**Hand-over note: visit to the municipal leisure purchasing association**

The association buys by open tender for town zoos, museums and swimming halls. It wants an unattended cotton candy robot kiosk: sites want the income but can't staff a stall. Visitors should see the candy being made. Call-off is 1,200 a year.

**The portion**
- 20 g of sugar in four colours, mixed as ordered; about 250 mm across; up to 0.1 kg with its stick.
- Ready within 2 minutes once the machine is warm.
- 150 portions between refills.
- Sites already stock paper sticks, 6 x 300 mm.

**The site**
- Indoors, from dry winter halls to damp pool foyers.
- Floor plot 1,300 x 1,100 mm. It is wheeled in through doors 1,200 wide and 2,000 high, clear.
- 300 kg at most, for the tail lifts.
- It must not tip when someone pushes with 250 N at 1.5 m height.
- One 230 V, 16 A socket (CEE 7/7); 3,000 W at most.

**The public**
- Ordering and collecting no higher than 1,250 mm, for children and wheelchair users.
- Payment by phone code on the order screen, 15 inch or more. An advertising screen of 21 inch or more helps pay for the machine.
- Any powered closure that people can touch shuts with 75 N at most (ISO 14120). Motion stops if a hand comes in.

**Upkeep**
- Site staff wash whatever molten sugar and floss touch, using hand keys only.
- The tender scores ten years of wear parts from more than one source.

**Money:** the ceiling price leaves us about EUR 5,500 works cost each.

**Our means:** a general machine builder's shop with machining, sheet and tube work, welding, coating and assembly. Regular suppliers cover castings, forgings, extrusions, plastics by most processes, rubber, springs, printed parts, electronics and catalogue drives.

---

**What the brief comes down to**

A stick must be fetched, turned in floss, shaped and handed out, in view and out of reach. The moving load is only 0.1 kg; I allow 2 N more for shaping. The hard parts are sticky air, a hot spinning head, a 2,000 mm door and EUR 5,500.

**1. Put every station in one vertical plane**

Stick supply, spinning head, shaping blade and hatch sill share one plane, with the hatch at the left end. Three parallel pitch joints and a stick spindle then do every job.
- A bought six-axis robot would take most of the cost aim for axes that do nothing here.
- A gantry needs guideways in sugar-laden air; rotary joints close with lip seals.

The furthest wrist position is √(321² + 89²) = 333 mm from the shoulder, so links of 230 and 125 (355 together) reach it.

**2. Size the arm's drives from its own weight**

Each motor sits at its joint. With the stick level over the head, the shoulder carries (1.3 kg x 0.20 m + 1.1 x 0.31 + 0.65 x 0.36 + 0.1 x 0.58) x 9.81 = 8.8 N m.

| Axis | Needs, about | Rated | Drive |
|---|---|---|---|
| Shoulder | 8.8 N m; 9.4 stretched out; about 7 when shaping, drawn in | 10 N m | NEMA 23, 20:1 |
| Elbow | 2.6 N m, plus 2 N x 0.51 m = 1.0 | 4 N m | NEMA 17, 20:1 |
| Wrist | 0.5 N m, plus 2 N x 0.385 m = 0.8 | 1.5 N m | NEMA 17, 10:1 |
| Spindle | 2 N x 0.2 friction x 0.125 m = 0.05 N m | 0.15 N m | NEMA 14, direct |

- Power-off brakes hold the three pitch joints. The shoulder's gives 0.6 x 20 = 12 N m.
- The shoulder's 6003 bearings have centres 18 apart. The motors behind the links bring the arm's 31 N to within 10 mm of the nearer one, which carries at most 31 x 28/18 = 48 N of it. A stick pushed home with 25 N, 82 mm in front, adds 25 x 100/18 = 139 N. The static rating is about 3 kN.
- The links are 6061, 10 x 44. Bending stress across the link at the shoulder's square hole is about 3 MPa; the thickness comes from a 7 mm seal seat with 3 mm behind it.
- Shafts end in a square pressed into the next link, so no set screw carries arm torque there.

**3. Bring sugar up through the head**

A tube from above would stand in the winding space and collect floss. Four augers therefore drop sugar into an air line, which blows it up a still lance inside the hollow head shaft.
- 40 l/min through a 6 mm bore (28 mm²) is 23.6 m/s. The 12 mm hose before it is slower; its bore has to be worked out so that no sugar settles.
- An auger groove holds about 0.6 cm³ a turn, or 0.5 g. At 60 rpm, 20 g takes about 40 s if the groove fills.
- The lance ends in a PTFE nozzle, so sugar turns against PTFE, not hot steel. Its two ports point 40° down into the dish. The air cools it and, unless a stop cuts the pump, runs whenever the head is hot.

**4. Heat and spin a light aluminium head**

Dish and lid weigh about 0.6 kg. A 1,200 W ring heater warms them by 150 K in 0.6 x 900 x 150 / 1,200 = 68 s before losses. Molten sugar leaves through 48 grooves, 1.5 x 0.4 mm. The motor's 0.45 N m at 3,500 rpm is 165 W, through a 1:1 belt. Five slip rings carry live, neutral, earth and the temperature sensor.

For dry halls, a ring wets the bowl's wall, away from the floss, and the warm draught takes up moisture. For damp foyers, a filtered fan exhausts the chamber, but it can't dry the foyer air that it draws in.

**5. Lean the stick magazine to pass the door**

Standing upright with its rollers, motor and the bend of the motor's lead, the magazine would reach 2,001 mm, and the roof 2,005: too high for the door. At 45° it fits under a 1,935 mm crown, and the sticks slide out endwise. A grooved drum releases one per turn. A spring of just over 20 N, times 46/26, gives 36 N at the feed rollers, which push with about 25 N; the holder needs 10 N.

**6. Guard the hand-out**

A belt lifts an acrylic hatch. Its 40 N peak drive force plus 13 N weight closes it with 53 N. Two light curtains watch the open hatch, but for a 64 mm gap in the middle, 14 mm at the rear edge and the beams blanked for the floss; a hand in the other beams cuts the power to all drives. The hatch's own switch cuts heater and head as it lifts. When it shuts, a silicone pad clamps the stick so that the arm can draw off.

The stop button sits in the body's rolled corner beside the hatch, 696 high and about 300 to one side of the hatch's middle. On the rear wall, nobody at the hatch could reach it. A welded boss, 44 x 5, gives it a flat seat there.

**7. Keep the body light, low and cheap to tool**

- A frame of 3 mm tube, 30 x 30 and 30 x 60, carries deck, head and chamber, so the steel skin can be 1.5 mm. A 3 mm skin, glass panes and a steel roof would add about 24, 15 and 13 kg, bringing 240 kg close to the limit before water and sugar.
- The roof and screen bezels are thermoformed ABS. At 1,200 a year, one-sided tools suit the cost aim better than injection moulds a metre wide. The small arm covers can bear moulds.
- The front door carries the order screen; the advertising screen stands on the canopy, before the roof.

**8. Run one cable along the arm**

Elbow, wrist and spindle motors carry their own drivers, so six cores in one hose feed all three. It hangs in a free loop from the pedestal. Door leads cross beside the pivots. Roof leads rise in the wide rear posts. On the electrical plate, the main breaker has its own enclosure, and the other mains terminals lie under a screwed steel cover.

**Making**

- *Frame, shell, doors, deck, canopy:* S235 and DC01, laser cut or sawn, bent or rolled, welded, powder coated. Sheet bends have an inside radius of one thickness.
- *Bowl:* 304, spun, with a 120 mm hole that lifts over the 106 mm head and the 113 mm fan under it.
- *Links, joint housings:* 6061, milled; each housing has both bearing seats in one bore.
- *Dish, lid:* 6061, turned. *Shafts, augers:* 303, turned.
- *Panes:* 5 mm acrylic, laser cut; corners bent hot.
- *Roof, bezels:* ABS with 1.5° and 2° draft. The raised side panels are glued on, so the roof leaves its tool.
- *Pod covers:* ABS, injection moulded, 2 mm wall, 1° draft.
- *Feeder blocks:* acetal, milled. *Nozzle:* PTFE, turned.
- *Bought:* motors, bearings, seals, belts, castors, screens, pumps, heater, power supplies, safety relay.

**Assembly**

1. Weld and coat the base; fit rivet nuts and castors.
2. Fit the bench-wired electrical plate.
3. Build and spin-test the head; bolt it to its rails.
4. Fit feeders, pumps and tanks.
5. Screw down the deck with the arm's pedestal; fit the bowl.
6. Build the arm from shoulder to spindle.
7. Erect posts, glazing and hatch.
8. Fit the canopy with magazine, exhaust and hatch drive.
9. Add roof, screens and doors; home the arm and teach its points.

**Check against the brief**

- Plot: met; 1,143 x about 960 with the cord's loop, on 1,300 x 1,100.
- Doors: met; 1,935 high, about 925 deep, through 2,000 x 1,200.
- Mass: met, 240 kg plus about 10 of water, sugar and sticks, of 300.
- Tipping: to be tested. 240 x 9.81 x 0.27 = 636 N m resists 375, with the weight central and the castors' feet down.
- Power: met; 1,200 W heater plus 750 W of supplies, about 2,050 W of 3,000 with losses.
- Colours and sticks: met; four canisters, and a holder for 6 mm sticks.
- View: met; clear panes, 702 high, surround the chamber.
- Payload: not shown, with little left at the shoulder: 9.4 of 10 N m on estimated masses. The arm must be weighed, and the gearbox enlarged if it is heavier.
- Refill: met for sticks, 300, and for sugar if colours sell evenly; 4 l is about 3.4 kg against 3.0. One colour alone lasts about 42 portions, so uneven sales need larger canisters. Water: to be tested; 5 l leaves 33 ml a portion for misting and rinsing.
- 250 mm portion: to be tested. The opening is 420 x 340, but the path over the sill must be taught.
- Two minutes: to be tested. After a stop with a hot head, the augers wait two minutes for cooling air, so with 40 s of feeding the next portion misses the limit; the pump needs a supply that a stop doesn't cut.
- Reach: met; the stick lies on the sill at about 1,104, order screen below 900; the limit is 1,250.
- Screens: met, 23.6 and 17.3 inch for 21 and 15. Payment: to be tested; the computer has a 4G link for phone codes.
- Closing force: met, 53 N of 75. Hand stop: missed; a hand can pass the gap or the blanked beams unseen. The clamp rises through that gap, so a third curtain must send level beams across the hatch, just outside the clamp's path, and each beam may be blanked only while floss or stick fills it; whether a hand beside the floss is then seen is to be tested.
- Washing: partly missed. Lid, shaping blade and bowl come off with hex keys, once the bowl's three hoses are unplugged below, and the nozzle by hand. The blade's screws turn into threads in its bracket, as loose nuts would need a spanner. The dish is held by a slotted nut and the heater's leads, so staff can only clean it in place. It needs a loose liner, clamped by the lid, that takes the sugar and lifts out; its shape and its clearance to the swinging stick have to be worked out, and its balance and warming are to be tested.
- Dry and damp halls: to be tested; a dryer for damp foyers has to be worked out.
- Spares: partly missed. Bearings, seals and belts are standard; the ring heater, the brushes and the arm motors with built-in drivers need a matching type. We buy each to our own drawing and approve a second maker from samples, at the cost of those samples; until then the need stays missed for these parts.
- Cost: not costed; the parts list must be priced against EUR 5,500. The own arm, thermoformed roof and folded steel body serve it.

Weak spots:
- The dish stays hot, 657 mm inside the open hatch, so burn risk needs its own assessment. An arm reaches that far, so a driven, washable cover must shut over the bowl before the hatch lifts; its room and surface heat have to be worked out.
- The arm has no hard stops and relies on encoders and home sensors; each pitch joint must get hard stops.
- The shoulder hose may brush the elbow cover about a third of the way up the shoulder's swing; its loop must be rerouted.
- Nozzle temperatures are still to be measured.
- Sticks are refilled from behind, so the kiosk must stand well clear of a wall. The plot lacks that room; we must ask the buyer whether staff may wheel it out.

To the buyer: the model that follows doesn't show the bowl cover, the third light curtain and the dish liner yet. We hold its release until all three, and the other changes above, are done. The second makers can follow only if you agree.

design.py (build123d, millimetres) builds the pieces and their assembly, and ends with product, the parts list, where each made piece names the folder of its shop programs. Its other words: bodies: what moves as one, the first standing still; joins: how the copies of a body hold; joints: a tree, each at 0 in the pose drawn; stops: copies that meet at the end of a range; couples: gears, screws, belts and cables; springs: their two ends; cables: drawn only; order: each copy with the way it comes from, and how far; show: about six seconds of the product at work; yearly: how many are made in a year; spec: the ratings, loads, sizes and flows of such a product; drives: what moves each axis; tools: tool points with their payload. Part 1 of 6:

FILE: design.py
"""Cotton candy vending kiosk: a four-axis arm twirls a paper stick over a heated spinning head."""

import functools
import math
from contextlib import contextmanager

from build123d import *


RIGHT, LEFT, BACK, FRONT, UP, DOWN = (1, 0, 0), (-1, 0, 0), (0, 1, 0), (0, -1, 0), (0, 0, 1), (0, 0, -1)
SIDES = (-1, 1)
CUT = Mode.SUBTRACT
CLEAR = {3: 3.4, 4: 4.5, 5: 5.5, 6: 6.6, 8: 9}  # clearance holes, ISO 273
PITCH = {3: 0.5, 4: 0.7, 5: 0.8, 6: 1, 8: 1.25}
FINE = {5: 0.5, 8: 1, 16: 1.5, 22: 1, 30: 1.5}  # pitches of sensor barrels, push-in tees, the stop button and the canisters' necks
LEAD_IN, CORNER_R, REAM_ROOM = 0.4, 2, 0.6  # chamfer at the mouth of a seat; a plate's corners; what a drill goes past the reamer
TRIM_GAP = 0.1  # a thermoformed rim is trimmed this far clear of what it stands on
CLINCH = {3: (4.2, 6.3, 1.5), 4: (5.4, 7.9, 2), 5: (6.4, 8.7, 2)}  # self-clinching nuts: hole, body, height
RIVET_NUT, SINK = {4: (6, 8.3, 4.5), 5: (7, 9.8, 5.5)}, 1  # countersunk rivet nuts: hole, length as set, thread; depth of the head
BEARING_GRIP, SPINDLE_GRIP, GLUE_PLAY = 0.02, 0.015, 0.03  # seats where an outer ring is pressed, large and small; a shaft where its inner ring is bonded
SHEET, PLATE, THICK, GLASS = 1.5, 2, 3, 5  # stock thicknesses; sheet is bent to an inside radius of one thickness

# Base
BODY = (535, 375, 120)  # half width, half depth, corner radius
PLINTH, RIM = tuple(v + 15 for v in BODY), tuple(v + 10 for v in BODY)
PLINTH_Z, SILL_Z, RIM_Z, DECK_Z, FLOOR_T = 105, 150, 716, 755, 5
FRAME_TOP = DECK_Z - PLATE
CASTOR_H, CASTOR_D, CASTOR_TRAIL, CASTOR_FOOT = 108, 63, 46, (16, 80)  # levelling castor; its skirt's offset and diameter
CASTOR_AT, CASTOR_HOLES, BEARER = (468, 290), (70, 70), (104, 668)
TUBE, TUBE_WALL, TUBE_R = 30, 3, 4  # frame tube
FRAME_X, FRAME_Y = BODY[0] - SHEET - TUBE / 2, BODY[1] - SHEET - TUBE / 2
CROSS_X = (-150, -30, 330)  # cross tubes over the divider and the head rails
DECK_SCREW_X, DECK_SCREW_Y = 524, 190
FAN, FAN_HOLES, FAN_AT = 120, 105, (230, 520)
CORD_AT, STOP_AT, STOP_D, STOP_BOSS = (300, 190), (30, 696), 22, (44, 5)  # the cord on the rear wall; the stop button so many degrees round the rear corner from the hatch's side, and its boss
GROMMETS = {"Small grommet": (7, 10, SHEET), "Large grommet": (15, 20, SHEET), "Roof grommet": (8, 12, PLATE), "Stand grommet": (15, 20, PLATE), "Display grommet": (24, 30, PLATE)}  # bore, hole, sheet
DECK_LEAD_AT, CANOPY_LEAD_AT, CONSOLE_LEAD_AT = (120, 700), (320, 404), (153, 170)  # the LED strips' leads
LUG_T, LUG_L, EARTH_WASHER_T, FLOOR_EARTH_AT, PEDESTAL_EARTH_AT = 0.8, 15, 0.5, (200, 270), (7, 65)

# Doors
FRONT_GAP_W, FRONT_GAP_TOP, SIDE_GAP_W, SIDE_GAP_TOP = 780, 650, 430, 693
DOOR_PLAY, DOOR_LIFT, DOOR_DEPTH, PIVOT_IN = 4, 3, 20, (11, 10)
FRONT_DOOR = (FRONT_GAP_W - 2 * DOOR_PLAY, FRONT_GAP_TOP - SILL_Z - 2 * DOOR_LIFT)
SIDE_DOOR = (SIDE_GAP_W - 2 * DOOR_PLAY, SIDE_GAP_TOP - SILL_Z - 2 * DOOR_LIFT)
FRONT_PIVOT, SIDE_PIVOT = FRONT_DOOR[0] / 2 - PIVOT_IN[0], SIDE_DOOR[0] / 2 - PIVOT_IN[0]
PIVOT_BOSS, PIVOT_BUSH, PIVOT_SHOULDER = (9, 10), (6.2, 12, 5), 10  # threaded boss in the frame; bush in the door; ISO 7379 screw
SWITCH_AT, MAGNET, SWITCH_GAP = (60, 24), (12, 3), 3  # a door's switch from its free edge and from the lintel
FRONT_AJAR, LEFT_AJAR, DOOR_SWING = 3, 14, 100
LOCK_IN, LOCK_D, LOCK_FLAT, LOCK_GRIP, SIDE_LOCK_Y = 32, 19, 16, 32, 185
CONSOLE_W, CONSOLE_OUT, CONSOLE_Y, TOUCH_LEAN = 320, 80, (-232, -145, 212, 285), 17  # foot, knee, shoulder, top, from the door's middle
EMBLEM_D, EMBLEM_WINDOW, EMBLEM_Y, EMBLEM_SCREW_R, EMBLEM_T = 290, 236, 22, 131, 10
PLUG_D, CONSOLE_PLUG = 19, (76, 188)
DISC_D, DISC_SCREW_R, DISC_WALL, DISC_LUG = 340, 161, 3.2, (112, 148)
DISC_STEPS = ((152, 136, 45), (108, 102, 58))  # foot radius, top radius, height
STRIP_W, STRIP_T = 9, 4  # LED strip

# Screens: housing width, height, depth; window; active area; the cable's place
DISPLAY = dict(size=(610, 358, 64), window=(530, 300), active=(521, 293), cable=(0, -90))
TOUCH = dict(size=(460, 285, 46), window=(426, 256), active=(382, 215), cable=(0, -95))
BEZEL_WALL, BEZEL_R, BEZEL_EDGE, BEZEL_DRAFT, BEZEL_SCREW, BEZEL_PLAY = 3, 30, 12, 2, (120, 12), 0.4
VESA = 100
DISPLAY_AT = (0, -432, 1688)
NECK_W, NECK_TOP, NECK_R, NECK_SCREW_Y, NECK_PLUG = 560, 1835, 25, -372, (-373, 1699)

# Deck and bowl
TRAY, TRAY_Z = (492, 312, 50), 720
TRAY_FLOOR = TRAY_Z + SHEET
HEAD_X = 200
PLATFORM_X, PLATFORM_HALF, PLATFORM_Z = (-245, -190, 190), 200, 840  # foot of the slope, its top, right side, from the head's axis
PLATFORM_H = PLATFORM_Z - TRAY_FLOOR
VENT, VENT_T, VENT_SCREWS = (200, 84), 1, (186, 70)
COLLAR_R, COLLAR_H = (176, 162), 22
BOWL_R, BOWL_DEPTH, BOWL_T, BOWL_LIP, BOWL_HOLE = 124, 97, 1, 156, 120  # the bowl lifts off over the head
RING_D, RING_SCREW_R = 328, 145
MIST_R, MIST_D, MIST_H, MIST_BEND, MIST_ARC, MIST_RUN = 105, 6, 48, 15, 300, 14  # the ring's top lies 12 under the plane in which the floss leaves the head
MIST_JET_D, MIST_JET_ANGLES = 1, range(-140, 141, 40)
DRAIN_D, DRAIN_L, BOWL_NECK, THIN_WALL = 12, 45, 25, 1
DRAINS = ((0, -90, 0), (45, -78, 15))  # drain, and an overflow that stands lower than the neck

# Chamber
POST_X, POST_Y, POST_T, POST_WALL, POST_R, FRONT_POST_W, REAR_POST_W = 378, 336, 15, 2, 3, 35, 60
POST_Z, POST_SCREW_Z, STRIP_SCREW_Z = (650, 1520), (1485, 1505), (830, 1105, 1380)
GLAZING = (510, POST_Y - POST_T / 2, 60)
CEILING_Z = 1458
PANE_H, PANE_GAP = CEILING_Z - DECK_Z - 1, 4
GLASS_GAP_W, GLASS_GAP_Z, STOP_FRAME_W, STOP_FRAME_TOP, STOP_LAP = 654, (785, 1339), 716, 1367, 7
FRAME_SCREW_X, FRAME_SCREW_Z = 345, (769, 1352)
GLASS_HINGE_Z, GLASS_HINGE_HOLES, GLASS_LOCK = (852, 1270), (30, 16), (-296, 1056)
KEEPER, KEEPER_X, KEEPER_HOLES = (24, 30), -343, (-6, 16)  # the lock's keeper; its screws from its middle, and apart
HATCH_Y, HATCH_GAP_W, HATCH_SILL, HATCH_LAP, HATCH_TOP, HATCH_TRAVEL = 22, 420, 1100, 10, 1465, 350
GUIDE_W, GUIDE_Z, GUIDE_SPACER, GUIDE_SCREW_Z = 35, 1058, 6, (1076, 1270)
GUIDE_SCREW_IN, GUIDE_CORNER_H = 12, 100
HAND_SENSOR, HAND_SENSOR_AT, HAND_WINDOW, HAND_SCREWS = (12, 210, 20), (-514.5, 125), (5, 186), 200  # two bars look down along the hatch's opening
HATCH_X = -GLAZING[0] + GLASS + 0.5  # outer face of the sliding pane
REST_T, PAD_R, REST_SCREW_Y, CLAMP_BAR, CLAMP_SCREW_Z = 10, 3, 17, (25, 1108, 1228), (1160, 1179, 1198, 1217)
REST_VEE, PAD_Z = (5, 3.5), (4.5, 50)  # from the sill: half width and depth of the stick's vee; the pad's ends
SHAPER_TIP, SHAPER_ANGLE, SHAPER, SHAPER_SCREWS = (-64, 1374), 21, (190, 34), (152, 174)

# Canopy and roof
CANOPY, CANOPY_TOP, VALANCE_H, VALANCE_END = (525, 420, 30), 1540, 26, -78
CANOPY_FLOOR = CEILING_Z + PLATE
ROOF_X, ROOF_Y, ROOF_H, ROOF_DRAFT, ROOF_WALL = 520, (-320, 390), 395, 1.5, 3.8
ROOF_EDGE, ROOF_CORNER, ROOF_CROWN_R = 105, (130, 110), 1200
ROOF_SCREW_X, ROOF_SCREW_Z = 380, 28
ROOF_PANEL, ROOF_PANEL_AT = (440, 250, 50), (74, 150)
ROOF_BOSS, ROOF_BOSS_AT, ROOF_BOSS_WALL = (390, 124, 18), (94, 110), 2.5
ROOF_BOSS_FIELD = (18, 4)  # a sunk field: from the boss's edge, and deep
ROOF_CABLE_Z = 60
SERVICE_GAP, SERVICE_Z, SERVICE_LAP = (440, 160, 20), 150, 20  # sticks are refilled through the roof's back
EXHAUST_AT, LAMP_AT = (250, 190), (120, -150)
HOOD, HOOD_AT, HOOD_POST, FAN_T, OUTLET_Y = (140, 290), (EXHAUST_AT[0], 267), 20, 25, range(354, 399, 11)  # leads the exhaust out under the canopy's rear edge

# Arm
SHOULDER = (-431, 951)
UPPER_L, FORE_L, HOLDER_L = 230, 125, 135
UPPER_ANGLE, FORE_ANGLE, SPINDLE_ANGLE = -51, 26, 45
LINK_W, LINK_T, LINK_GAP, WRIST_T, SPINDLE_OFF = 44, 10, 4, 8, 21
FORE_Y = SPINDLE_OFF + WRIST_T + LINK_GAP  # front faces; the stick lies in y = 0
UPPER_Y = FORE_Y + LINK_T + LINK_GAP
SHOULDER_PLATE, SHOULDER_SCREWS, SHOULDER_GAP = ((-45, 58), (-33, 33), 12), ((-38, 45), (-23, 23)), 8
SHOULDER_Y = UPPER_Y + LINK_T + SHOULDER_GAP
PEDESTAL_X, PEDESTAL_Y, PEDESTAL_TOP = (-486, -372), (SHOULDER_Y + SHOULDER_PLATE[2], 255), 987
PEDESTAL_W, PEDESTAL_D, PEDESTAL_H = PEDESTAL_X[1] - PEDESTAL_X[0], PEDESTAL_Y[1] - PEDESTAL_Y[0], PEDESTAL_TOP - TRAY_FLOOR
PEDESTAL_AT = (sum(PEDESTAL_X) / 2, sum(PEDESTAL_Y) / 2)
PEDESTAL_FOOT, PEDESTAL_BOLTS, PEDESTAL_COVER_Z = 6, (80, 140), (22, 175)
HOSE_AT = (16, 235)  # the gland stands far enough forward for the hose's loop to clear the rear pane
PEDESTAL_TOP_SCREWS = [(8 - PEDESTAL_W / 2, y, 0) for y in (-70, 0, 70)]
CAP_D, CAP_H, CAP_RECESS = 38, 13, (12, 6)
# A pitch joint: bearing bore, outside and width; seal outside; gearhead square, hole square, screw, pilot, shaft; screw circle; square drive; key and how far it stands out; side of the home mark
BIG = dict(bore=17, outer=35, width=10, ring=22.8, seal=30, side=57, wide=57, holes=47.14, screw=4, pilot=38.1, shaft=12, circle=45, square=11, key=(4, 1.5), back=12, gap=SHOULDER_GAP, mark=180)  # 6003, NEMA 23
SMALL = dict(bore=12, outer=28, width=8, ring=17.1, seal=22, side=42, wide=47.8, holes=31, screw=3, pilot=22, shaft=8, circle=35, square=8, key=(3, 1.2), back=13, gap=LINK_GAP, mark=90)  # 6001, NEMA 17
JOINT_COLLAR, JOINT_REAR, SEAL_W, SQUARE_L, POD_SIDE_SCREW = 8, 6, 7, 7.5, 24
UPPER_SQUARE, FORE_SQUARE, SQUARE_GRIP, SQUARE_LEAD = 45, 30, 0.015, 0.25  # the squares' turn in the links; each is so much a side over its hole
SET_WINDOW, JOINT_BORE_L, JOINT_TAP_L = (22, 6), 20, 10
JOINT_GRIP, KEY_PAST, HOME_GAP = 0.01, 6, 1.2  # k5 bearing seats; the key runs so far into the collar; sensor to collar
POD, POD_R, POD_DEPTH, POD_WALL, POD_DRAFT, POD_PLATE, POD_SCREW_X = ((-48, 27), 53), 6, 146, 2, 1, 3, -38
POD_HOSES, POD_HOLE, ARM_HOSES = ((-31, -10), (-31, 10)), 15, {"Elbow": (12, 9), "Wrist": (9, 6)}  # the holes pass a plug; the hose that comes, and the one that goes on
GROMMETS |= {f"Hose grommet {d}": (d, POD_HOLE, POD_WALL) for pair in ARM_HOSES.values() for d in pair}
WRIST_W, COVER_L, COVER_WALL, COVER_EDGE, COVER_SCREW = 60, 71, 2, 3, (6, 24)
WRIST_CABLE, WRIST_NOTCH = (44, 23), 7
BLOCK_U, BLOCK_W, BLOCK_SCREW_U, SPINDLE_MOTOR_HOLES = (37, 68), 36, (53, 62), 26  # NEMA 14
STICK_D, STICK_L, STICK_IN = 6, 300, 50

# Head unit, from the top of its plate
HEAD_PLATE, HEAD_PLATE_T, HEAD_EARTH_AT = ((-165, 70), 90), 8, (-100, 70)
HEAD_Z = FRONT_GAP_TOP + HEAD_PLATE_T
HEAD_RAIL, HEAD_RAIL_Y, HEAD_RAIL_SCREW_X = (40, 25), 70, (-145, 55)
HOUSING_H, HOUSING_SPIGOT, HOUSING_BORE, HOUSING_SCREW_R = 95, 4, 36, 46
HEAD_SHAFT_Z, HEAD_SHAFT_BORE, WIRE_GROOVE = (-114, 95, 125, 163), 11, (5, 7.5)
HEAD_D, DISH_Z, HEATER_R, LID_SCREW_R, LID_GROOVES = 106, (126.5, 150, 157, 170, 180), 42, 47, 48
BELT_CENTRES, PULLEY_D, BELT_Z = 115, 37, -22
MOTOR_DROP, MOTOR_POSTS, CAGE_DROP, CAGE_POSTS = 40, (76, 76), 110, (76, 70)
SLIP_Z, SLIP_D, SLIP_RING_Z, SLIP_RING = (-112, -40), 34, (-105, -93, -81, -69, -57), (42, 8)  # live, neutral, earth, and two for the Pt1000
BRUSH_BLOCK, BRUSH_CHANNEL, BRUSH_D, BRUSH_COVER_SCREWS = ((25, 60), 40, 70), (14, 10), 8, (28, 54)
LANCE_D, LANCE_Z, LANCE_THREAD, LID_VENT = 8, (-150, 174), (0.75, 9), 32  # pitch and length of the tip's thread; the air leaves through the lid's middle, round the plug
LANCE_PLUG_R, LANCE_PLUG_Z, LANCE_RELIEF = (6, 11), (166, 188), (8.4, 2)  # the plug's shank and crown; the relief at the floor of its thread
LANCE_PORT_D, LANCE_PORT_Z, LANCE_PORT_DIP = 4.5, 182.5, 40  # two ports leave the axis above the lid, and point down at the foot of the dish
LANCE_SEAT, LANCE_BUSH, THIN_SEAL_W = 12, (8.4, 12.08, 10), 3  # in the shaft's mouth: a guide bush under a lip seal; its bore closes when pressed in, and when hot

# Feeders and tanks
GEARMOTOR_D, GEARMOTOR_GEAR, GEARMOTOR_CAN, GEARMOTOR_CIRCLE, GEARMOTOR_PILOT, GEARMOTOR_SHAFT = 36, 39.5, (35.8, 57), 28, 22, 8
GEARMOTOR_L, GEARMOTOR_TAIL, GEARMOTOR_DEEP = GEARMOTOR_GEAR + GEARMOTOR_CAN[1], 2, 7  # behind its face; its rear bearing; its tapped holes
GEARMOTOR_FLAT, COUPLER_DEPTH = 3, {0: 0, 6: 15, 8: 18, 12: 20}  # the flat from the axis; how far a tube goes into a push-in fitting
STAND_AT, STAND, STAND_FOOT, STAND_SCREWS = (-400, 0), (180, 400, 180), 25, (100, 378)
FEEDER_Y = (-142.5, -47.5, 47.5, 142.5)
FEEDER_BLOCK, FEEDER_AXIS, FEEDER_BORE, FEEDER_INLET, FEEDER_SCREWS = (82, 40, 44), 22, 15, (32, 30), ((8, -13), (52, 14))
FEEDER_SOCKET, FEEDER_THREAD_L, NECK_RING, NECK_SQUEEZE, AUGER_SEAL = 12, 9, (24, 2), 0.4, (16, 22)
FEEDER_X, FEEDER_GAP, DROP_X, DROP_D = 5, 44, 68, 16  # block's near end on the stand; gap to the motor; the outlet from that end, and its thread
TEE_DROP, TEE_L, AIR_HOSE, COUPLING = 26, 56, 12, (25, 30, 12)  # the air line under the blocks; an Oldham coupling and its bores' depth
AUGER_D, AUGER_ROOT, AUGER_RELIEF, AUGER_LEAD, AUGER_GROOVE, AUGER_Z = 14.8, 8, 7.6, 8, 5, (14, 24, 32, 44, 84)
TANK, TANK_AT, CRADLE_H = (130, 180, 250), ((215, -215), (355, -215)), 50
AIR_PUMP_AT, WATER_PUMP_AT, DIVIDER_Y = (-245, -245), (40, -215), (-300, 180)
# The stick magazine leans, so that sticks slide out of it endwise: u runs up along the stick from where it passes the ceiling, w square to it
STICK_X, STICK_LEAN, STICK_WAY = -70, 45, (12, 7)
HOPPER_U, HOPPER_W, HOPPER_LEGS, HOPPER_FOOT = (100, 416), 150, (100, 310), 24  # inner faces of the ends; their legs, from STICK_X
HOPPER_L = HOPPER_U[1] - HOPPER_U[0]
CHUTE = ((3.5, -10), (3.5, 4), (17, 26), (17, 58), (70, 111), (70, 160))  # inner face of the magazine's side: y, w
DRUM_D, DRUM_W, DRUM_GROOVE, STICK_STOP_T, STICK_EXIT = 32, 44, 6.5, 5, (-5, 8)
TROUGH_W = (-11, -4)  # its top lies under the nip, so that a stick meets the driven roller first
ROLLER_D, ROLLER_L, ROLLER_U, ROLLER_OUT, PHOTOCELL_U = 30, 9, 68, 10, 89
FEED_W, IDLE_W = -17.5, 17.5  # the empty nip is 5 wide; a stick sinks nearly 0.5 into each tyre and just lifts the lever off its stop
NIP_PIVOT_U, NIP_STOP_U, NIP_SPRING_U, NIP_END_U, NIP_LEVER, NIP_WASHER = 42, 79, 88, 94, (16, 8), (6.4, 12, 1.6)
NIP_STOP_HOLE, NIP_STOP_PLAY, NIP_POCKET, NIP_TAB = 9, 1, (6.5, 3), (78, 92)
NIP_Y, NIP_FOOT, NIP_SCREW_Y, NIP_SCREW_W = ROLLER_OUT + ROLLER_L / 2, 22, 28, (-25, 14)  # the bracket's face, its foot, and the foot's screws
NIP_SPRING = dict(wire=0.8, outer=6, active_coils=10, free_length=30, fitted_length=22)  # 20 N, which is 36 N at the nip and a push of 25 N
IDLER_SPACER, IDLER_SHOULDER = 10, 20  # the hatch's idler runs on an ISO 7379 screw
MAST_X, MAST, HATCH_PULLEY_Z, HATCH_TEETH, HATCH_PULLEY_D, HATCH_BELT_X = -470, (76, 25, 430), (1472, 1865), 20, 12.2, -484.5
CARRIER_Z, CARRIER_SCREW_Y, CARRIER_GAP, TENSION = (1484, 1500), (46, 56), 1.2, 2  # gap to the sensors; the motor slides so far each way
CARRIER_X, CARRIER_CLAMP_X, BELT_T = (HATCH_X + GLASS, -473.5), (-491, -478), 1.4
HATCH_SWITCH_AT = (24, 1472)  # its interlock switch, from the mast's middle, and high

# Electrical plate, seen from the front
ELECTRIC_PLATE, ELECTRIC_T, ELECTRIC_Z, ELECTRIC_OFF, ELECTRIC_SCREWS = (740, 400), 5, 435, 50, (700, 376)
LOGIC_ROW, DRIVE_ROW, MAINS_ROW = 145, 45, -85
BOARD, BOARD_AT, BOARD_HOLES, BOARD_T, BOARD_OFF = (160, 100), (70, LOGIC_ROW), (150, 90), 1.6, 8
BOARD_PLUGS = {"power": (-62, -42), "augers": (-32, -42), "pumps": (-4, -42), "roof loads": (22, -42), "cabinet": (52, -42),
               "computer": (-58, 42), "arm bus": (-45.5, 42), "drivers": (-27, 42), "head": (4, 42), "shoulder sensor": (25, 42), "roof sensors": (52, 42)}
DIN_RAIL, DIN_AT, UNIT_EAR = 120, [(0, DRIVE_ROW), (135, DRIVE_ROW), (270, MAINS_ROW)], 6
UNITS = {  # length, width, height; places
    "Computer": ((130, 100, 35), [(-105, LOGIC_ROW)]),
    "Head driver": ((80, 60, 30), [(222, LOGIC_ROW)]),
    "Stepper driver": ((112, 76, 34), [(-290, DRIVE_ROW), (-150, DRIVE_ROW)]),
    "Breaker": ((70, 90, 65), [(290, DRIVE_ROW)]),
    "Motion supply": ((225, 124, 41), [(-208, MAINS_ROW)]),
    "Logic supply": ((159, 97, 30), [(12, MAINS_ROW)]),
    "Mains filter": ((60, 50, 30), [(155, MAINS_ROW + 33)]),
    "Heater relay": ((70, 50, 60), [(155, MAINS_ROW - 33)]),
}
DIN_UNITS = {  # width, height, depth; rail, and place on it
    "Temperature controller": ((45, 90, 70), 0, -25), "Safety relay": ((45, 90, 70), 0, 25), "Drive contactor": ((36, 85, 65), 1, -38), "Fuse row": ((72, 70, 60), 1, 18),
    "Contactor": ((36, 85, 65), 2, -35), "Heater breaker": ((18, 85, 65), 2, -6), "Terminal row": ((48, 50, 45), 2, 29),
}
MAINS_COVER, COVER_POST, COVER_POSTS, COVER_SLOT = (690, 156), 90, (660, 132), (10, 70)  # over the whole mains row; the leads leave by slots too narrow for a finger
COVER_SLOTS = {1: {"24 V": -90, "12 V": 70, "heat": 130, "coil": 227, "mains": 290}, -1: {"live": 175, "neutral": 235, "earth": 310}}


# ---------------------------------------------------------------- features

HOLE_TABLE = []


def piece(build):
    """Builds a piece once, and hands its table of drilled and tapped holes to the shop with it."""

    @functools.cache
    @functools.wraps(build)
    def built(*sizes):
        HOLE_TABLE.clear()
        part = build(*sizes)
        part.holes = list(HOLE_TABLE)
        return part

    return built


def sin(degrees):
    return math.sin(math.radians(degrees))


def cos(degrees):
    return math.cos(math.radians(degrees))


def tan(degrees):
    return math.tan(math.radians(degrees))


def both(half):
    return -half, half


def grid(width, height, z=0, at=(0, 0)):
    """The four corners of a hole pattern."""
    return [(at[0] + i * width / 2, at[1] + j * height / 2, z) for i in SIDES for j in SIDES]


def circle_of(radius, count, z=0, start=0, at=(0, 0)):
    return [(at[0] + radius * cos(start + 360 * k / count), at[1] + radius * sin(start + 360 * k / count), z) for k in range(count)]


def outline(points):
    """A face through corners (x, y), or (x, y, radius) where they are rounded."""
    corners, edges, ends = [Vector(p[0], p[1]) for p in points], [], []
    for k, (corner, p) in enumerate(zip(corners, points)):
        if len(p) < 3 or not p[2]:
            ends.append((corner, None, corner))
            continue
        a, b = (corners[k - 1] - corner).normalized(), (corners[(k + 1) % len(corners)] - corner).normalized()
        half = a.get_angle(b) / 2
        ends.append((corner + a * (p[2] / tan(half)), corner + (a + b).normalized() * (p[2] / sin(half) - p[2]), corner + b * (p[2] / tan(half))))
    for (start, middle, end), (following, _, _) in zip(ends, ends[1:] + ends[:1]):
        if middle is not None:
            edges.append(Edge.make_three_point_arc(start, middle, end))
        if (following - end).length > 1e-6:
            edges.append(Edge.make_line(end, following))
    return Face(Wire(edges))


def folded(points, t, radius=None):
    """The section of a bent sheet: points run along one face, and its thickness lies to their left."""
    radius, near, far = radius or t, [], []
    path = [Vector(*p) for p in points]
    ways = [(b - a).normalized() for a, b in zip(path, path[1:])]
    for p, a, b in zip(path, ways[:1] + ways, ways + ways[-1:]):
        turn = a.cross(b).Z
        across = p + Vector(-(a.Y + b.Y), a.X + b.X) * (t / (1 + a.dot(b)))
        near.append((p.X, p.Y, (radius + t * (turn > 0)) * (abs(turn) > 1e-9)))
        far.append((across.X, across.Y, (radius + t * (turn < 0)) * (abs(turn) > 1e-9)))
    return outline(near + far[::-1])


def oblong(x, y, r=0):
    return outline([(x[0], y[0], r), (x[1], y[0], r), (x[1], y[1], r), (x[0], y[1], r)])


def prism(face, span, plane=Plane.XY, mode=Mode.ADD):
    extrude(plane.offset(span[0]) * face, amount=span[1] - span[0], dir=plane.z_dir, mode=mode)


def block(x, y, z, r=0, mode=Mode.ADD):
    prism(oblong(x, y, r), z, mode=mode)


def slab(size, z, grow=0, mode=Mode.ADD):
    """A plate of half width, half depth and corner radius."""
    block(both(size[0] + grow), both(size[1] + grow), z, size[2] + grow, mode)


def rod(d, z, at=(0, 0), mode=Mode.ADD):
    add(Solid.make_cylinder(d / 2, z[1] - z[0], Plane((*at, z[0]))), mode=mode)


def pin(d, at, way, length, mode=Mode.ADD):
    add(Solid.make_cylinder(d / 2, length, Plane(at, z_dir=way)), mode=mode)


def turned(profile, mode=Mode.ADD):
    """A profile of (radius, z), turned about Z."""
    revolve(Plane.XZ * outline(profile), Axis.Z, mode=mode)


def holes(d, mouths, depth, way=DOWN, kind="drill", **more):
    add([Solid.make_cylinder(d / 2, depth + 0.5, Plane(Vector(p) - Vector(way) * 0.5, z_dir=way)) for p in mouths], mode=CUT)
    if lead := {"seat": LEAD_IN, "countersunk": SINK}.get(kind):
        add([Solid.make_cone(d / 2 + lead + 0.2, d / 2 - 0.2, lead + 0.4, Plane(Vector(p) - Vector(way) * 0.2, z_dir=way)) for p in mouths], mode=CUT)
    HOLE_TABLE.extend(dict(kind=kind, d=d, at=tuple(p), way=tuple(way), depth=depth, **more) for p in mouths)


def tapped(d, mouths, depth, way=DOWN, blind=False):
    """Metric coarse threads; a blind one is drilled three pitches deeper."""
    if blind:
        add([Solid.make_cylinder((d - PITCH[d]) / 2, depth + 3 * PITCH[d], Plane(p, z_dir=way)) for p in mouths], mode=CUT)
    holes(d, mouths, depth, way, "blind tap" if blind else "tap")


def fine_tapped(d, mouths, depth, way=DOWN, core=0):
    """Metric fine threads, right through, or in a flat-bottomed core hole of that depth."""
    if core:
        holes(d - FINE[d], mouths, core, way, "counterbore")
    holes(d, mouths, depth, way, "thread" if core else "tap", pitch=FINE[d])


def clinch_holes(d, mouths, t, way=DOWN):
    """The nuts stand on the face that these mouths lie in."""
    holes(CLINCH[d][0], mouths, t, way, "jig")


def rivet_holes(d, mouths, t, way):
    holes(RIVET_NUT[d][0], mouths, t, way, "countersunk")


def insert_holes(d, mouths, depth, way):
    holes(d + 1, mouths, depth, way, "jig")


def reamed(d, mouth, depth, way):
    """A blind bore for a shaft."""
    pin(round(d - 0.25, 1), mouth, way, depth + REAM_ROOM, CUT)
    holes(d, [mouth], depth, way, "ream")


def half_band(size, t, height, end=0):
    """The front half of a band with rolled corners, open toward +y."""
    x, y, r = size
    prism(folded([(-x, end), (-x, -y), (x, -y), (x, end)], t, r - t), (0, height))


def channel(width, depth, t):
    half = math.copysign(width / 2, depth)
    return folded([(-half, depth), (-half, 0), (half, 0), (half, depth)], t)


def pan(width, height, depth, t):
    """A sheet with four flanges toward z = depth and a relief at each corner."""
    relief = 2 * t + 1
    prism(channel(width, depth, t), both(height / 2 - relief), Plane.XZ)
    prism(channel(height, depth, t), both(width / 2 - relief), Plane.YZ)


def angle(foot, leg, t, width, lean=0):
    """An angle that stands on z = 0: its back is y = 0 and its foot runs toward +y."""
    prism(folded([(leg * tan(lean), leg), (0, 0), (foot, 0)], t), both(width / 2), Plane.YZ)


def box_tube(width, height, length, wall=TUBE_WALL, r=TUBE_R):
    block(both(width / 2), both(height / 2), (0, length), r)
    block(both(width / 2 - wall), both(height / 2 - wall), (0, length), r - wall, CUT)


def trimmed_shell(body, wall):
    """A thermoformed shell; body gives its outside, or with a wall the room inside."""
    add(body(0))
    add(body(wall), mode=CUT)
    split(bisect_by=Plane.XY.offset(TRIM_GAP))


def drafted(face, height, draft, edge=0):
    """A solid that narrows upward, with its top edge rounded."""
    solid = Solid.extrude_taper(face, (0, 0, height), draft)
    return solid.fillet(edge, solid.edges().group_by(Axis.Z)[-1]) if edge else solid


# ---------------------------------------------------------------- base

CASTOR_BOLTS = [p for j in SIDES for p in grid(*CASTOR_HOLES, at=(0, j * CASTOR_AT[1]))]
PIVOTS = [(FRONT_PIVOT, PIVOT_IN[1] - BODY[1], 0), (PIVOT_IN[1] - BODY[0], -SIDE_PIVOT, 0), (BODY[0] - PIVOT_IN[1], SIDE_PIVOT, 0)]
SIDE_RAIL_H, SIDE_RAIL_L, CROSS_L = FRAME_TOP - SIDE_GAP_TOP, SIDE_GAP_W + 2 * TUBE, 2 * FRAME_Y - TUBE
LINTEL_NUTS = [(-TUBE / 2, 0, FRONT_GAP_W / 2 + x) for x in both(POST_X)]
SIDE_RAIL_NUTS = [(DECK_SCREW_X - FRAME_X, SIDE_RAIL_H / 2, SIDE_RAIL_L / 2 + y) for y in (-DECK_SCREW_Y, 0, DECK_SCREW_Y)]
CROSS_NUTS = [(0, -TUBE / 2, CROSS_L / 2 + y) for y in both(HEAD_RAIL_Y)]
LINTEL_PIVOT = (BODY[1] - PIVOT_IN[1] - FRAME_Y, -TUBE / 2, FRONT_GAP_W / 2 - FRONT_PIVOT)
SIDE_RAIL_PIVOT = (BODY[0] - PIVOT_IN[1] - FRAME_X, -SIDE_RAIL_H / 2, SIDE_RAIL_L / 2 - SIDE_PIVOT)
AIR_PUMP, WATER_PUMP = (120, 70, 80), (70, 50, 55)
STOP_WAY = (-cos(STOP_AT[0]), sin(STOP_AT[0]), 0)
STOP_MOUTH = (BODY[2] - BODY[0] + BODY[2] * STOP_WAY[0], BODY[1] - BODY[2] + BODY[2] * STOP_WAY[1])


def ears(size, at=(0, 0), z=0):
    """The two screw holes of a bought unit."""
    return [(at[0] + i * (size[0] / 2 + UNIT_EAR), at[1], z) for i in SIDES]


@piece
def make_floor():
    with BuildPart() as floor:
        slab(PLINTH, (-FLOOR_T, 0))
        holes(PIVOT_BOSS[0] + 0.1, PIVOTS, FLOOR_T)
        tapped(5, grid(*STAND_SCREWS, at=STAND_AT) + [(CROSS_X[0], y, 0) for y in both(HEAD_RAIL_Y)], FLOOR_T)
        tapped(4, ears(AIR_PUMP, AIR_PUMP_AT) + ears(WATER_PUMP, WATER_PUMP_AT) + [(*FLOOR_EARTH_AT, 0)], FLOOR_T)
    return floor.part


@piece
def make_plinth():
    with BuildPart() as plinth:
        half_band(PLINTH, PLATE, SILL_Z - FLOOR_T - PLINTH_Z)
    return plinth.part


@piece
def make_bearer():
    with BuildPart() as bearer:
        prism(channel(BEARER[0], SILL_Z - FLOOR_T - CASTOR_H, THICK), both(BEARER[1] / 2), Plane.XZ)
        holes(CLEAR[8], CASTOR_BOLTS, THICK, UP)
    return bearer.part


@piece
def make_upright():
    with BuildPart() as tube:
        box_tube(TUBE, TUBE, FRAME_TOP - TUBE - SILL_Z)
    return tube.part


@piece
def make_side_upright():
    with BuildPart() as tube:
        box_tube(TUBE, TUBE, SIDE_GAP_TOP - SILL_Z)
    return tube.part


@piece
def make_top_rail():
    with BuildPart() as tube:
        box_tube(TUBE, TUBE, FRONT_GAP_W + 2 * TUBE)
    return tube.part


@piece
def make_lintel():
    """Lies along z, with -y down and -x toward the inside; it takes two posts and the door's top pivot."""
    with BuildPart() as tube:
        box_tube(TUBE, TUBE, FRONT_GAP_W)
        rivet_holes(5, LINTEL_NUTS, TUBE_WALL, RIGHT)
        holes(PIVOT_BOSS[0] + 0.1, [LINTEL_PIVOT], TUBE_WALL + 1, BACK)
    return tube.part


@piece
def make_side_rail():
    with BuildPart() as tube:
        box_tube(TUBE, SIDE_RAIL_H, SIDE_RAIL_L)
        rivet_holes(5, SIDE_RAIL_NUTS, TUBE_WALL, FRONT)
        holes(PIVOT_BOSS[0] + 0.1, [SIDE_RAIL_PIVOT], TUBE_WALL + 1, BACK)
    return tube.part


@piece
def make_cross_tube():
    with BuildPart() as tube:
        box_tube(TUBE, TUBE, CROSS_L)
        rivet_holes(5, CROSS_NUTS, TUBE_WALL, BACK)
    return tube.part


def shell_half():
    half_band(BODY, SHEET, FRAME_TOP - SILL_Z)
    block(both(BODY[0]), both(SIDE_GAP_W / 2), (0, SIDE_GAP_TOP - SILL_Z), mode=CUT)


def grille(at, plane, span):
    """Slots that a fan breathes through."""
    for k in range(-4, 5):
        half = round(math.sqrt((FAN / 2 - 2) ** 2 - (12 * k) ** 2)) - 2
        prism(oblong((at[0] - half, at[0] + half), (at[1] + 12 * k - 4, at[1] + 12 * k + 4), 4), span, plane, CUT)


@piece
def make_front_shell():
    with BuildPart() as shell:
        shell_half()
        block(both(FRONT_GAP_W / 2), (-BODY[1], -BODY[1] + SHEET), (0, FRONT_GAP_TOP - SILL_Z), mode=CUT)
    return shell.part


@piece
def make_rear_shell():
    """Drawn like the front half, and fitted turned round."""
    fan, wall = (-FAN_AT[0], FAN_AT[1] - SILL_Z), (BODY[1] - SHEET, BODY[1])
    with BuildPart() as shell:
        shell_half()
        grille(fan, Plane.XZ, wall)
        holes(CLEAR[4], [(x, -BODY[1], z) for x, z, _ in grid(FAN_HOLES, FAN_HOLES, at=fan)], SHEET, BACK)
        with BuildSketch(Plane.XZ.offset(BODY[1])):  # air inlet
            with Locations((0, 50)), GridLocations(110, 14, 4, 4):
                SlotOverall(90, 6)
        extrude(amount=-SHEET, mode=CUT)
        holes(20.2, [(-CORD_AT[0], -BODY[1], CORD_AT[1] - SILL_Z)], SHEET, BACK)  # M20 gland
        pin(STOP_BOSS[0] + 0.1, Vector(-STOP_MOUTH[0], -STOP_MOUTH[1], STOP_AT[1] - SILL_Z) - Vector(STOP_WAY), STOP_WAY, 8, CUT)  # for the stop button's boss, cut after rolling
        holes(10, [(-DECK_LEAD_AT[0], -BODY[1], DECK_LEAD_AT[1] - SILL_Z)], SHEET, BACK)
    return shell.part


@piece
def make_stop_boss():
    """A flat seat for the stop button in the rolled corner."""
    with BuildPart() as boss:
        rod(STOP_BOSS[0], (-STOP_BOSS[1], 0))
        holes(STOP_D + 0.3, [(0, 0, 0)], STOP_BOSS[1])  # IEC 60947-5-1, 22 mm
    return boss.part


@piece
def make_divider():
    height = FRONT_GAP_TOP - SILL_Z
    with BuildPart() as divider:
        prism(folded([(12, height), (-15, height), (-15, 0), (12, 0)], SHEET), (-DIVIDER_Y[1], -DIVIDER_Y[0]), Plane.XZ)
        holes(CLEAR[5], [(0, y, z) for y in both(HEAD_RAIL_Y) for z in (SHEET, height)], SHEET)
        holes(GROMMETS["Large grommet"][1], [(-15, 0, 300)], SHEET, RIGHT)  # the sugar hose
    return divider.part


@piece
def make_door_stop():
    """Hangs behind a lintel, stops the door and holds its switch."""
    with BuildPart() as stop:
        prism(folded([(24, 0), (0, 0), (0, -38)], PLATE), both(20), Plane.YZ)
        holes(8.2, [(0, 0, -SWITCH_AT[1])], PLATE, BACK)
    return stop.part


# ---------------------------------------------------------------- doors: x along the width, y up, z outward, the pivots at +x

DISC_NUTS = circle_of(DISC_SCREW_R, 4, -SHEET, 45)


def lock_hole(at, span):
    """The double-D hole of a 19 mm cam lock."""
    with BuildSketch(mode=Mode.PRIVATE) as hole:
        with Locations(at):
            Circle(LOCK_D / 2 + 0.1)
            Rectangle(LOCK_D + 2, LOCK_FLAT + 0.2, mode=Mode.INTERSECT)
    prism(hole.sketch.face(), span, mode=CUT)


def door_pan(size, locks):
    pan(*size, -DOOR_DEPTH, SHEET)
    for side in SIDES:
        holes(PIVOT_BUSH[0], [(size[0] / 2 - PIVOT_IN[0], side * size[1] / 2, -PIVOT_IN[1])], SHEET, (0, -side, 0))
    for y in locks:
        lock_hole((LOCK_IN - size[0] / 2, y), (-SHEET, 0))


@piece
def make_front_door():
    with BuildPart() as door:
        door_pan(FRONT_DOOR, [0])
        block(both(148), (-130, 200), (-SHEET, 0), 10, CUT)  # way into the console
    return door.part


@piece
def make_side_door():
    with BuildPart() as door:
        door_pan(SIDE_DOOR, both(SIDE_LOCK_Y))
        clinch_holes(3, DISC_NUTS, SHEET, UP)
        holes(10, [(0, 0, 0)], SHEET)  # the lamp's lead
    return door.part


@piece
def make_plain_door():
    with BuildPart() as door:
        door_pan(SIDE_DOOR, both(SIDE_LOCK_Y))
    return door.part


CONSOLE_LINE = [(0, CONSOLE_Y[0]), (CONSOLE_OUT, CONSOLE_Y[1]), (CONSOLE_OUT, CONSOLE_Y[2]),
                (CONSOLE_OUT - (CONSOLE_Y[3] - CONSOLE_Y[2]) * tan(TOUCH_LEAN), CONSOLE_Y[3]), (DOOR_LIFT, CONSOLE_Y[3])]  # out, up
TOUCH_PLACE = Pos(0, CONSOLE_Y[2], CONSOLE_OUT) * Rot(-TOUCH_LEAN, 0, 0) * Pos(0, TOUCH["size"][1] / 2, 0)
CONSOLE_FOOT = (SHEET, CONSOLE_Y[0] + SHEET * (CONSOLE_Y[1] - CONSOLE_Y[0]) / CONSOLE_OUT)
EMBLEM_SCREWS = circle_of(EMBLEM_SCREW_R, 4, start=45)


@piece
def make_console():
    with BuildPart() as console:
        prism(folded([CONSOLE_FOOT, *CONSOLE_LINE[1:]], SHEET), both(CONSOLE_W / 2 - SHEET), Plane.ZY)
        rod(EMBLEM_WINDOW, (CONSOLE_OUT - SHEET, CONSOLE_OUT), (0, EMBLEM_Y), CUT)
        holes(CLEAR[4], [(x, y + EMBLEM_Y, CONSOLE_OUT) for x, y, _ in EMBLEM_SCREWS], SHEET)
        holes(PLUG_D, [(x, CONSOLE_PLUG[1], CONSOLE_OUT) for x in both(CONSOLE_PLUG[0])], SHEET)
        holes(5, [(x, CONSOLE_LEAD_AT[1], CONSOLE_OUT) for x in both(CONSOLE_LEAD_AT[0])], SHEET)
        holes(GROMMETS["Large grommet"][1], [(TOUCH_PLACE * Pos(*TOUCH["cable"])).position], SHEET, (0, -sin(TOUCH_LEAN), -cos(TOUCH_LEAN)))
    return console.part


@piece
def make_console_cheek():
    top = FRONT_DOOR[1] / 2
    with BuildPart() as cheek:
        prism(outline([CONSOLE_LINE[0], *[(*p, 2 * SHEET) for p in CONSOLE_LINE[1:4]], CONSOLE_LINE[4], (DOOR_LIFT, top), (0, top)]), (0, SHEET))
    return cheek.part


@piece
def make_emblem_ring():
    with BuildPart() as ring:
        rod(EMBLEM_D, (0, EMBLEM_T))
        rod(EMBLEM_WINDOW, (0, EMBLEM_T), mode=CUT)
        insert_holes(4, EMBLEM_SCREWS, 8, UP)
    return ring.part


@piece
def make_emblem_window():
    with BuildPart() as window:
        rod(EMBLEM_D - 8, (0, THICK))
        holes(CLEAR[4], EMBLEM_SCREWS, THICK, UP)
    return window.part


def disc_body(wall):
    """The wheel's two steps and two lugs on a round foot, or with a wall the room inside them."""
    (foot, top, high), (hub_foot, hub_top, hub_high) = DISC_STEPS
    shift, hub_shift = (wall * math.tan(math.atan2(rise, run) / 2) for rise, run in ((high - DISC_WALL, foot - top), (hub_high - high, hub_foot - hub_top)))
    steps = [(foot - shift, DISC_WALL - wall, 4 + wall), (top - shift, high - wall, 9 - wall), (hub_foot - hub_shift, high - wall, 3 + wall), (hub_top - hub_shift, hub_high - wall, 7 - wall)]
    with BuildPart(mode=Mode.PRIVATE) as body:
        turned([(0, -1), (DISC_D / 2, -1), (DISC_D / 2, DISC_WALL - wall), *steps, (0, hub_high - wall)])
        for turn in (0, 180):
            add(Rot(0, 0, turn) * drafted(oblong((DISC_LUG[0] + wall, DISC_LUG[1] - wall), both(22 - wall), 10 - wall), high + 7 - wall, 3, 6 - wall))
            fillet(body.edges(Select.NEW), 1 + wall)
    return body.part


@piece
def make_disc():
    with BuildPart() as disc:
        add(disc_body(0))
        add(disc_body(DISC_WALL), mode=CUT)
        holes(CLEAR[3], circle_of(DISC_SCREW_R, 4, DISC_WALL, 45), DISC_WALL)
    return disc.part


# ---------------------------------------------------------------- screens: z toward the viewer, from the back


def bezel_body(screen, wall):
    w, h, d = screen["size"]
    return drafted(oblong(both(w / 2 - wall), both(h / 2 - wall), BEZEL_R - wall), d - wall, BEZEL_DRAFT, BEZEL_EDGE - wall)


def bezel_screws(screen, side, under=0):
    """Where two screws meet the top or bottom wall, or a face under it; and the way out."""
    way = Vector(0, side * cos(BEZEL_DRAFT), sin(BEZEL_DRAFT))
    y = side * (screen["size"][1] / 2 - BEZEL_SCREW[1] * tan(BEZEL_DRAFT))
    return [Vector(x, y, BEZEL_SCREW[1]) - way * under for x in both(BEZEL_SCREW[0])], way


def bezel_window(screen):
    return oblong(*[both(side / 2) for side in screen["window"]], 5)


def bezel(screen):
    trimmed_shell(functools.partial(bezel_body, screen), BEZEL_WALL)
    prism(bezel_window(screen), (0, screen["size"][2]), mode=CUT)
    for side in SIDES:
        mouths, way = bezel_screws(screen, side)
        holes(CLEAR[3], mouths, BEZEL_WALL, -way)


def screen_back(screen):
    w, h, _ = screen["size"]
    edge, lip = h / 2 - BEZEL_WALL - BEZEL_PLAY / cos(BEZEL_DRAFT), 22
    block(both(w / 2 - BEZEL_WALL - 2 * BEZEL_PLAY), both(edge - 2 * PLATE - 1), (0, PLATE), BEZEL_R - 6)
    prism(folded([(-edge + lip * tan(BEZEL_DRAFT), lip), (-edge, 0), (edge, 0), (edge - lip * tan(BEZEL_DRAFT), lip)], PLATE), both(BEZEL_SCREW[0] + 20), Plane.YZ)
    holes(CLEAR[4], grid(VESA, VESA), PLATE, UP)  # VESA 100
    holes(30, [(*screen["cable"], 0)], PLATE, UP)
    for side in SIDES:
        mouths, way = bezel_screws(screen, side, BEZEL_WALL + BEZEL_PLAY + PLATE)
        clinch_holes(3, mouths, PLATE, way)


@piece
def make_display_bezel():
    with BuildPart() as part:
        bezel(DISPLAY)
    return part.part


@piece
def make_touch_bezel():
    with BuildPart() as part:
        bezel(TOUCH)
    return part.part


@piece
def make_display_back():
    with BuildPart() as part:
        screen_back(DISPLAY)
    return part.part


@piece
def make_touch_back():
    with BuildPart() as part:
        screen_back(TOUCH)
    return part.part

@piece
def make_neck():
    """Stands on the canopy; its rear edge follows the roof."""
    height = NECK_TOP - CANOPY_TOP
    with BuildPart() as neck:
        prism(folded([(NECK_W / 2, 0), (NECK_W / 2, height), (-NECK_W / 2, height), (-NECK_W / 2, 0)], SHEET, NECK_R), (-ROOF_Y[0] - 20, -DISPLAY_AT[1]), Plane.XZ)
        knee = height - NECK_R - 25
        edge = [(ROOF_Y[0] + 7, height + 1), (ROOF_Y[0] + 7, height - NECK_R - 5), (ROOF_Y[0] - 1 + knee * tan(ROOF_DRAFT), knee), (ROOF_Y[0] - 1, 0)]
        prism(outline([(0, 0), (0, height + 1), *edge]), both(NECK_W), Plane.YZ, CUT)
        for side in SIDES:
            holes(CLEAR[4], [(side * NECK_W / 2, NECK_SCREW_Y + y, 16) for y in both(20)], SHEET, (-side, 0, 0))
        holes(PLUG_D, [(-NECK_W / 2, NECK_PLUG[0], NECK_PLUG[1] - CANOPY_TOP)], SHEET, RIGHT)
    return neck.part


NECK_NUTS = [(x, PLATE, 16) for x in both(20)]


@piece
def make_neck_bracket():
    with BuildPart() as bracket:
        angle(22, 26, PLATE, 60)
        clinch_holes(4, NECK_NUTS, PLATE, FRONT)
    return bracket.part


# ---------------------------------------------------------------- deck and bowl

POSTS = [(i * POST_X, j * POST_Y, FRONT_POST_W if j < 0 else REAR_POST_W) for j in SIDES for i in SIDES]
DECK_SCREWS = [(x, y, 0) for x in both(DECK_SCREW_X) for y in (-DECK_SCREW_Y, 0, DECK_SCREW_Y)]
SLOPE = math.degrees(math.atan2(PLATFORM_H, PLATFORM_X[1] - PLATFORM_X[0]))
VENT_PLACE = Plane(((PLATFORM_X[0] + PLATFORM_X[1]) / 2, 0, PLATFORM_H / 2), FRONT, (-sin(SLOPE), 0, cos(SLOPE))).location
PLATFORM_LINE = [(PLATFORM_X[2], 0), (PLATFORM_X[2], PLATFORM_H), (PLATFORM_X[1], PLATFORM_H), (PLATFORM_X[0], 0)]
RING_SCREWS, COLLAR_NUTS = circle_of(RING_SCREW_R, 6, start=30), circle_of(RING_SCREW_R, 6, PLATE, 30)
VENT_NUTS, VENT_IN = [(VENT_PLACE * Pos(p)).position for p in grid(*VENT_SCREWS, -SHEET)], -Plane(VENT_PLACE).z_dir
MIST_LEGS = [(Rot(0, 0, side * MIST_ARC / 2) * Pos(MIST_R, side * (MIST_RUN + MIST_BEND))).position for side in SIDES]


def post_slots(z):
    for x, y, w in POSTS:
        block((x - w / 2 - 0.3, x + w / 2 + 0.3), (y - POST_T / 2 - 0.3, y + POST_T / 2 + 0.3), z, 1, CUT)


@piece
def make_deck_ring():
    with BuildPart() as ring:
        slab(RIM, (-PLATE, 0))
        slab(TRAY, (-PLATE, 0), mode=CUT)
        post_slots((-PLATE, 0))
        holes(CLEAR[5], DECK_SCREWS, PLATE)
    return ring.part


@piece
def make_rim():
    with BuildPart() as rim:
        half_band(RIM, PLATE, FRAME_TOP - RIM_Z)
    return rim.part


@piece
def make_tray():
    with BuildPart() as tray:
        pan(2 * (TRAY[0] + SHEET), 2 * (TRAY[1] + SHEET), FRAME_TOP - TRAY_Z, SHEET)
        block((HEAD_X + PLATFORM_X[0] + 15, HEAD_X + PLATFORM_X[2] - 12), both(PLATFORM_HALF - 12), (0, SHEET), 10, CUT)
        holes(CLEAR[6], grid(*PEDESTAL_BOLTS, at=PEDESTAL_AT), SHEET, UP)
        holes(40, [(*PEDESTAL_AT, 0)], SHEET, UP)  # the arm's cables
    return tray.part


@piece
def make_platform():
    foot = (PLATFORM_X[0] + SHEET * cos(SLOPE) / tan(SLOPE), SHEET * cos(SLOPE))
    with BuildPart() as platform:
        prism(folded([*PLATFORM_LINE[:3], foot], SHEET), both(PLATFORM_HALF - SHEET), Plane.XZ)
        rod(2 * COLLAR_R[1], (PLATFORM_H - SHEET, PLATFORM_H), mode=CUT)
        prism(oblong(both(VENT[0] / 2 - 14), both(VENT[1] / 2 - 8), 5), (-SHEET, 0), Plane(VENT_PLACE), CUT)
        clinch_holes(3, VENT_NUTS, SHEET, -VENT_IN)
    return platform.part


@piece
def make_platform_side():
    with BuildPart() as side:
        prism(outline([PLATFORM_LINE[0], *[(*p, 2 * SHEET) for p in PLATFORM_LINE[1:3]], PLATFORM_LINE[3]]), (0, SHEET))
    return side.part


@piece
def make_vent():
    with BuildPart() as vent:
        with BuildSketch():
            RectangleRounded(*VENT, 4)
            with GridLocations(9, 9, 19, 7):
                Circle(2.5, mode=CUT)
        extrude(amount=VENT_T)
        holes(CLEAR[3], grid(*VENT_SCREWS, VENT_T), VENT_T)
    return vent.part


COLLAR_LEAN, SPUN_R = math.atan2(COLLAR_R[0] - COLLAR_R[1], COLLAR_H), 4
COLLAR_RIM = (COLLAR_R[0] - PLATE * math.sin(COLLAR_LEAN) * math.tan(COLLAR_LEAN), COLLAR_H - PLATE * math.sin(COLLAR_LEAN))
COLLAR_LINE = [(BOWL_R + BOWL_T + 5, 0), (COLLAR_R[1], 0), COLLAR_RIM]  # outer face, drawn as it is spun: flange down
BOWL_LINE = [(BOWL_HOLE / 2, 0), (BOWL_R + BOWL_T, 0), (BOWL_R + BOWL_T, BOWL_DEPTH), (BOWL_LIP, BOWL_DEPTH)]


@piece
def make_collar():
    with BuildPart() as collar:
        revolve(Plane.XZ * folded(COLLAR_LINE, PLATE, SPUN_R), Axis.Z)
        clinch_holes(4, COLLAR_NUTS, PLATE)
    return collar.part


@piece
def make_bowl():
    with BuildPart() as bowl:
        revolve(Plane.XZ * folded(BOWL_LINE, BOWL_T, SPUN_R), Axis.Z)
        holes(CLEAR[4], [(x, y, BOWL_DEPTH + BOWL_T) for x, y, _ in RING_SCREWS], BOWL_T)
        holes(MIST_D + 0.1, [(p.X, p.Y, BOWL_T) for p in MIST_LEGS], BOWL_T)
        holes(DRAIN_D + 0.1, [(x, y, BOWL_T) for x, y, _ in DRAINS], BOWL_T)
    return bowl.part


@piece
def make_bowl_neck():
    """The lift fan's duct; it keeps the rinsing water out of the air inlet."""
    with BuildPart() as neck:
        rod(BOWL_HOLE + 2 * PLATE, (0, BOWL_NECK))
        rod(BOWL_HOLE, (0, BOWL_NECK), mode=CUT)
    return neck.part


@piece
def make_drain():
    with BuildPart() as drain:
        rod(DRAIN_D, (-DRAIN_L, 0))
        rod(DRAIN_D - 2 * THIN_WALL, (-DRAIN_L, 0), mode=CUT)
    return drain.part


MIST_DROP = 25  # the legs' ends under the bowl
MIST_JETS = [Rot(0, 0, a) * Pos(MIST_R + MIST_D / 2, 0, MIST_H) for a in MIST_JET_ANGLES]


@piece
def make_mist_ring():
    """Its jets look outward and wet the bowl's wall, away from head and floss. The head's hot draught takes its moisture from that film; a longer run rinses it."""

    def leg(side):
        place = Rot(0, 0, side * MIST_ARC / 2) * Pos(MIST_R, 0, 0)
        run, off = side * MIST_RUN, side * MIST_BEND
        return [place * e for e in (Edge.make_line((0, 0, MIST_H), (0, run, MIST_H)),
                                    Edge.make_three_point_arc((0, run, MIST_H), (0, run + off * sin(45), MIST_H - MIST_BEND * (1 - cos(45))), (0, run + off, MIST_H - MIST_BEND)),
                                    Edge.make_line((0, run + off, MIST_H - MIST_BEND), (0, run + off, -MIST_DROP)))]

    ends = [(MIST_R * cos(MIST_ARC / 2), side * MIST_R * sin(MIST_ARC / 2), MIST_H) for side in SIDES]
    path = Wire([*leg(-1), Edge.make_three_point_arc(ends[0], (MIST_R, 0, MIST_H), ends[1]), *leg(1)])
    with BuildPart() as ring:
        with BuildSketch(Plane(path @ 0, z_dir=path % 0)):
            Circle(MIST_D / 2)
            Circle(MIST_D / 2 - THIN_WALL, mode=CUT)
        sweep(path=path)
        for jet in MIST_JETS:
            holes(MIST_JET_D, [jet.position], 1.5, -Plane(jet).x_dir)
    return ring.part


@piece
def make_rim_ring():
    with BuildPart() as ring:
        rod(RING_D, (0, PLATE))
        rod(2 * BOWL_R, (0, PLATE), mode=CUT)
        holes(CLEAR[4], RING_SCREWS, PLATE, UP)
    return ring.part


# ---------------------------------------------------------------- chamber: flat panes have x across, y up from the deck, z outward

LINTEL_Z = FRONT_GAP_TOP + TUBE / 2
FRAME_SCREWS = [(FRAME_SCREW_X * (2 * i / 3 - 1), FRAME_SCREW_Z[0] + (FRAME_SCREW_Z[1] - FRAME_SCREW_Z[0]) * j / 3 - DECK_Z, 0)
                for i in range(4) for j in range(4) if i in (0, 3) or j in (0, 3)]
GLASS_HINGE_X = GLASS_GAP_W / 2 - 1
GUIDE_SCREWS = [(HATCH_Y + y, z) for y in both(HATCH_GAP_W / 2 + GUIDE_W - GUIDE_SCREW_IN) for z in GUIDE_SCREW_Z]
REST_SCREWS = [(y, GUIDE_SCREW_Z[0]) for y in both(REST_SCREW_Y)]
POST_NUTS = {d: [(0, POST_T / 2, z - POST_Z[0]) for z in heights] for d, heights in ((4, STRIP_SCREW_Z), (5, POST_SCREW_Z))}
CLAMP_INSERTS = [(0, z - HATCH_SILL, 0) for z in CLAMP_SCREW_Z]
CARRIER_INSERTS = [(HATCH_Y + y, sum(CARRIER_Z) / 2 - HATCH_SILL, GLASS) for y in CARRIER_SCREW_Y]
KEEPER_SCREWS = [(KEEPER_X + KEEPER_HOLES[0], GLASS_LOCK[1] - DECK_Z + y, 0) for y in both(KEEPER_HOLES[1] / 2)]


def hinge_screws(side):
    return [(GLASS_HINGE_X + side * GLASS_HINGE_HOLES[0] / 2, z + dz - DECK_Z, 0) for z in GLASS_HINGE_Z for dz in both(GLASS_HINGE_HOLES[1] / 2)]


def post(width):
    """Its inner face looks toward +y."""
    box_tube(width, POST_T, POST_Z[1] - POST_Z[0], POST_WALL, POST_R)
    holes(CLEAR[5], [(0, -POST_T / 2, LINTEL_Z - POST_Z[0])], POST_WALL, BACK)
    holes(10, [(0, POST_T / 2, LINTEL_Z - POST_Z[0])], POST_WALL, FRONT)  # way for that screw's head
    for d, mouths in POST_NUTS.items():
        rivet_holes(d, mouths, POST_WALL, FRONT)


@piece
def make_front_post():
    with BuildPart() as part:
        post(FRONT_POST_W)
    return part.part


@piece
def make_rear_post():
    with BuildPart() as part:
        post(REAR_POST_W)
    return part.part


@piece
def make_glazing_strip():
    with BuildPart() as strip:
        block(both(15), (0, PANE_H), (0, THICK), 2)
        holes(CLEAR[4], [(0, z - DECK_Z, THICK) for z in STRIP_SCREW_Z], THICK)
    return strip.part
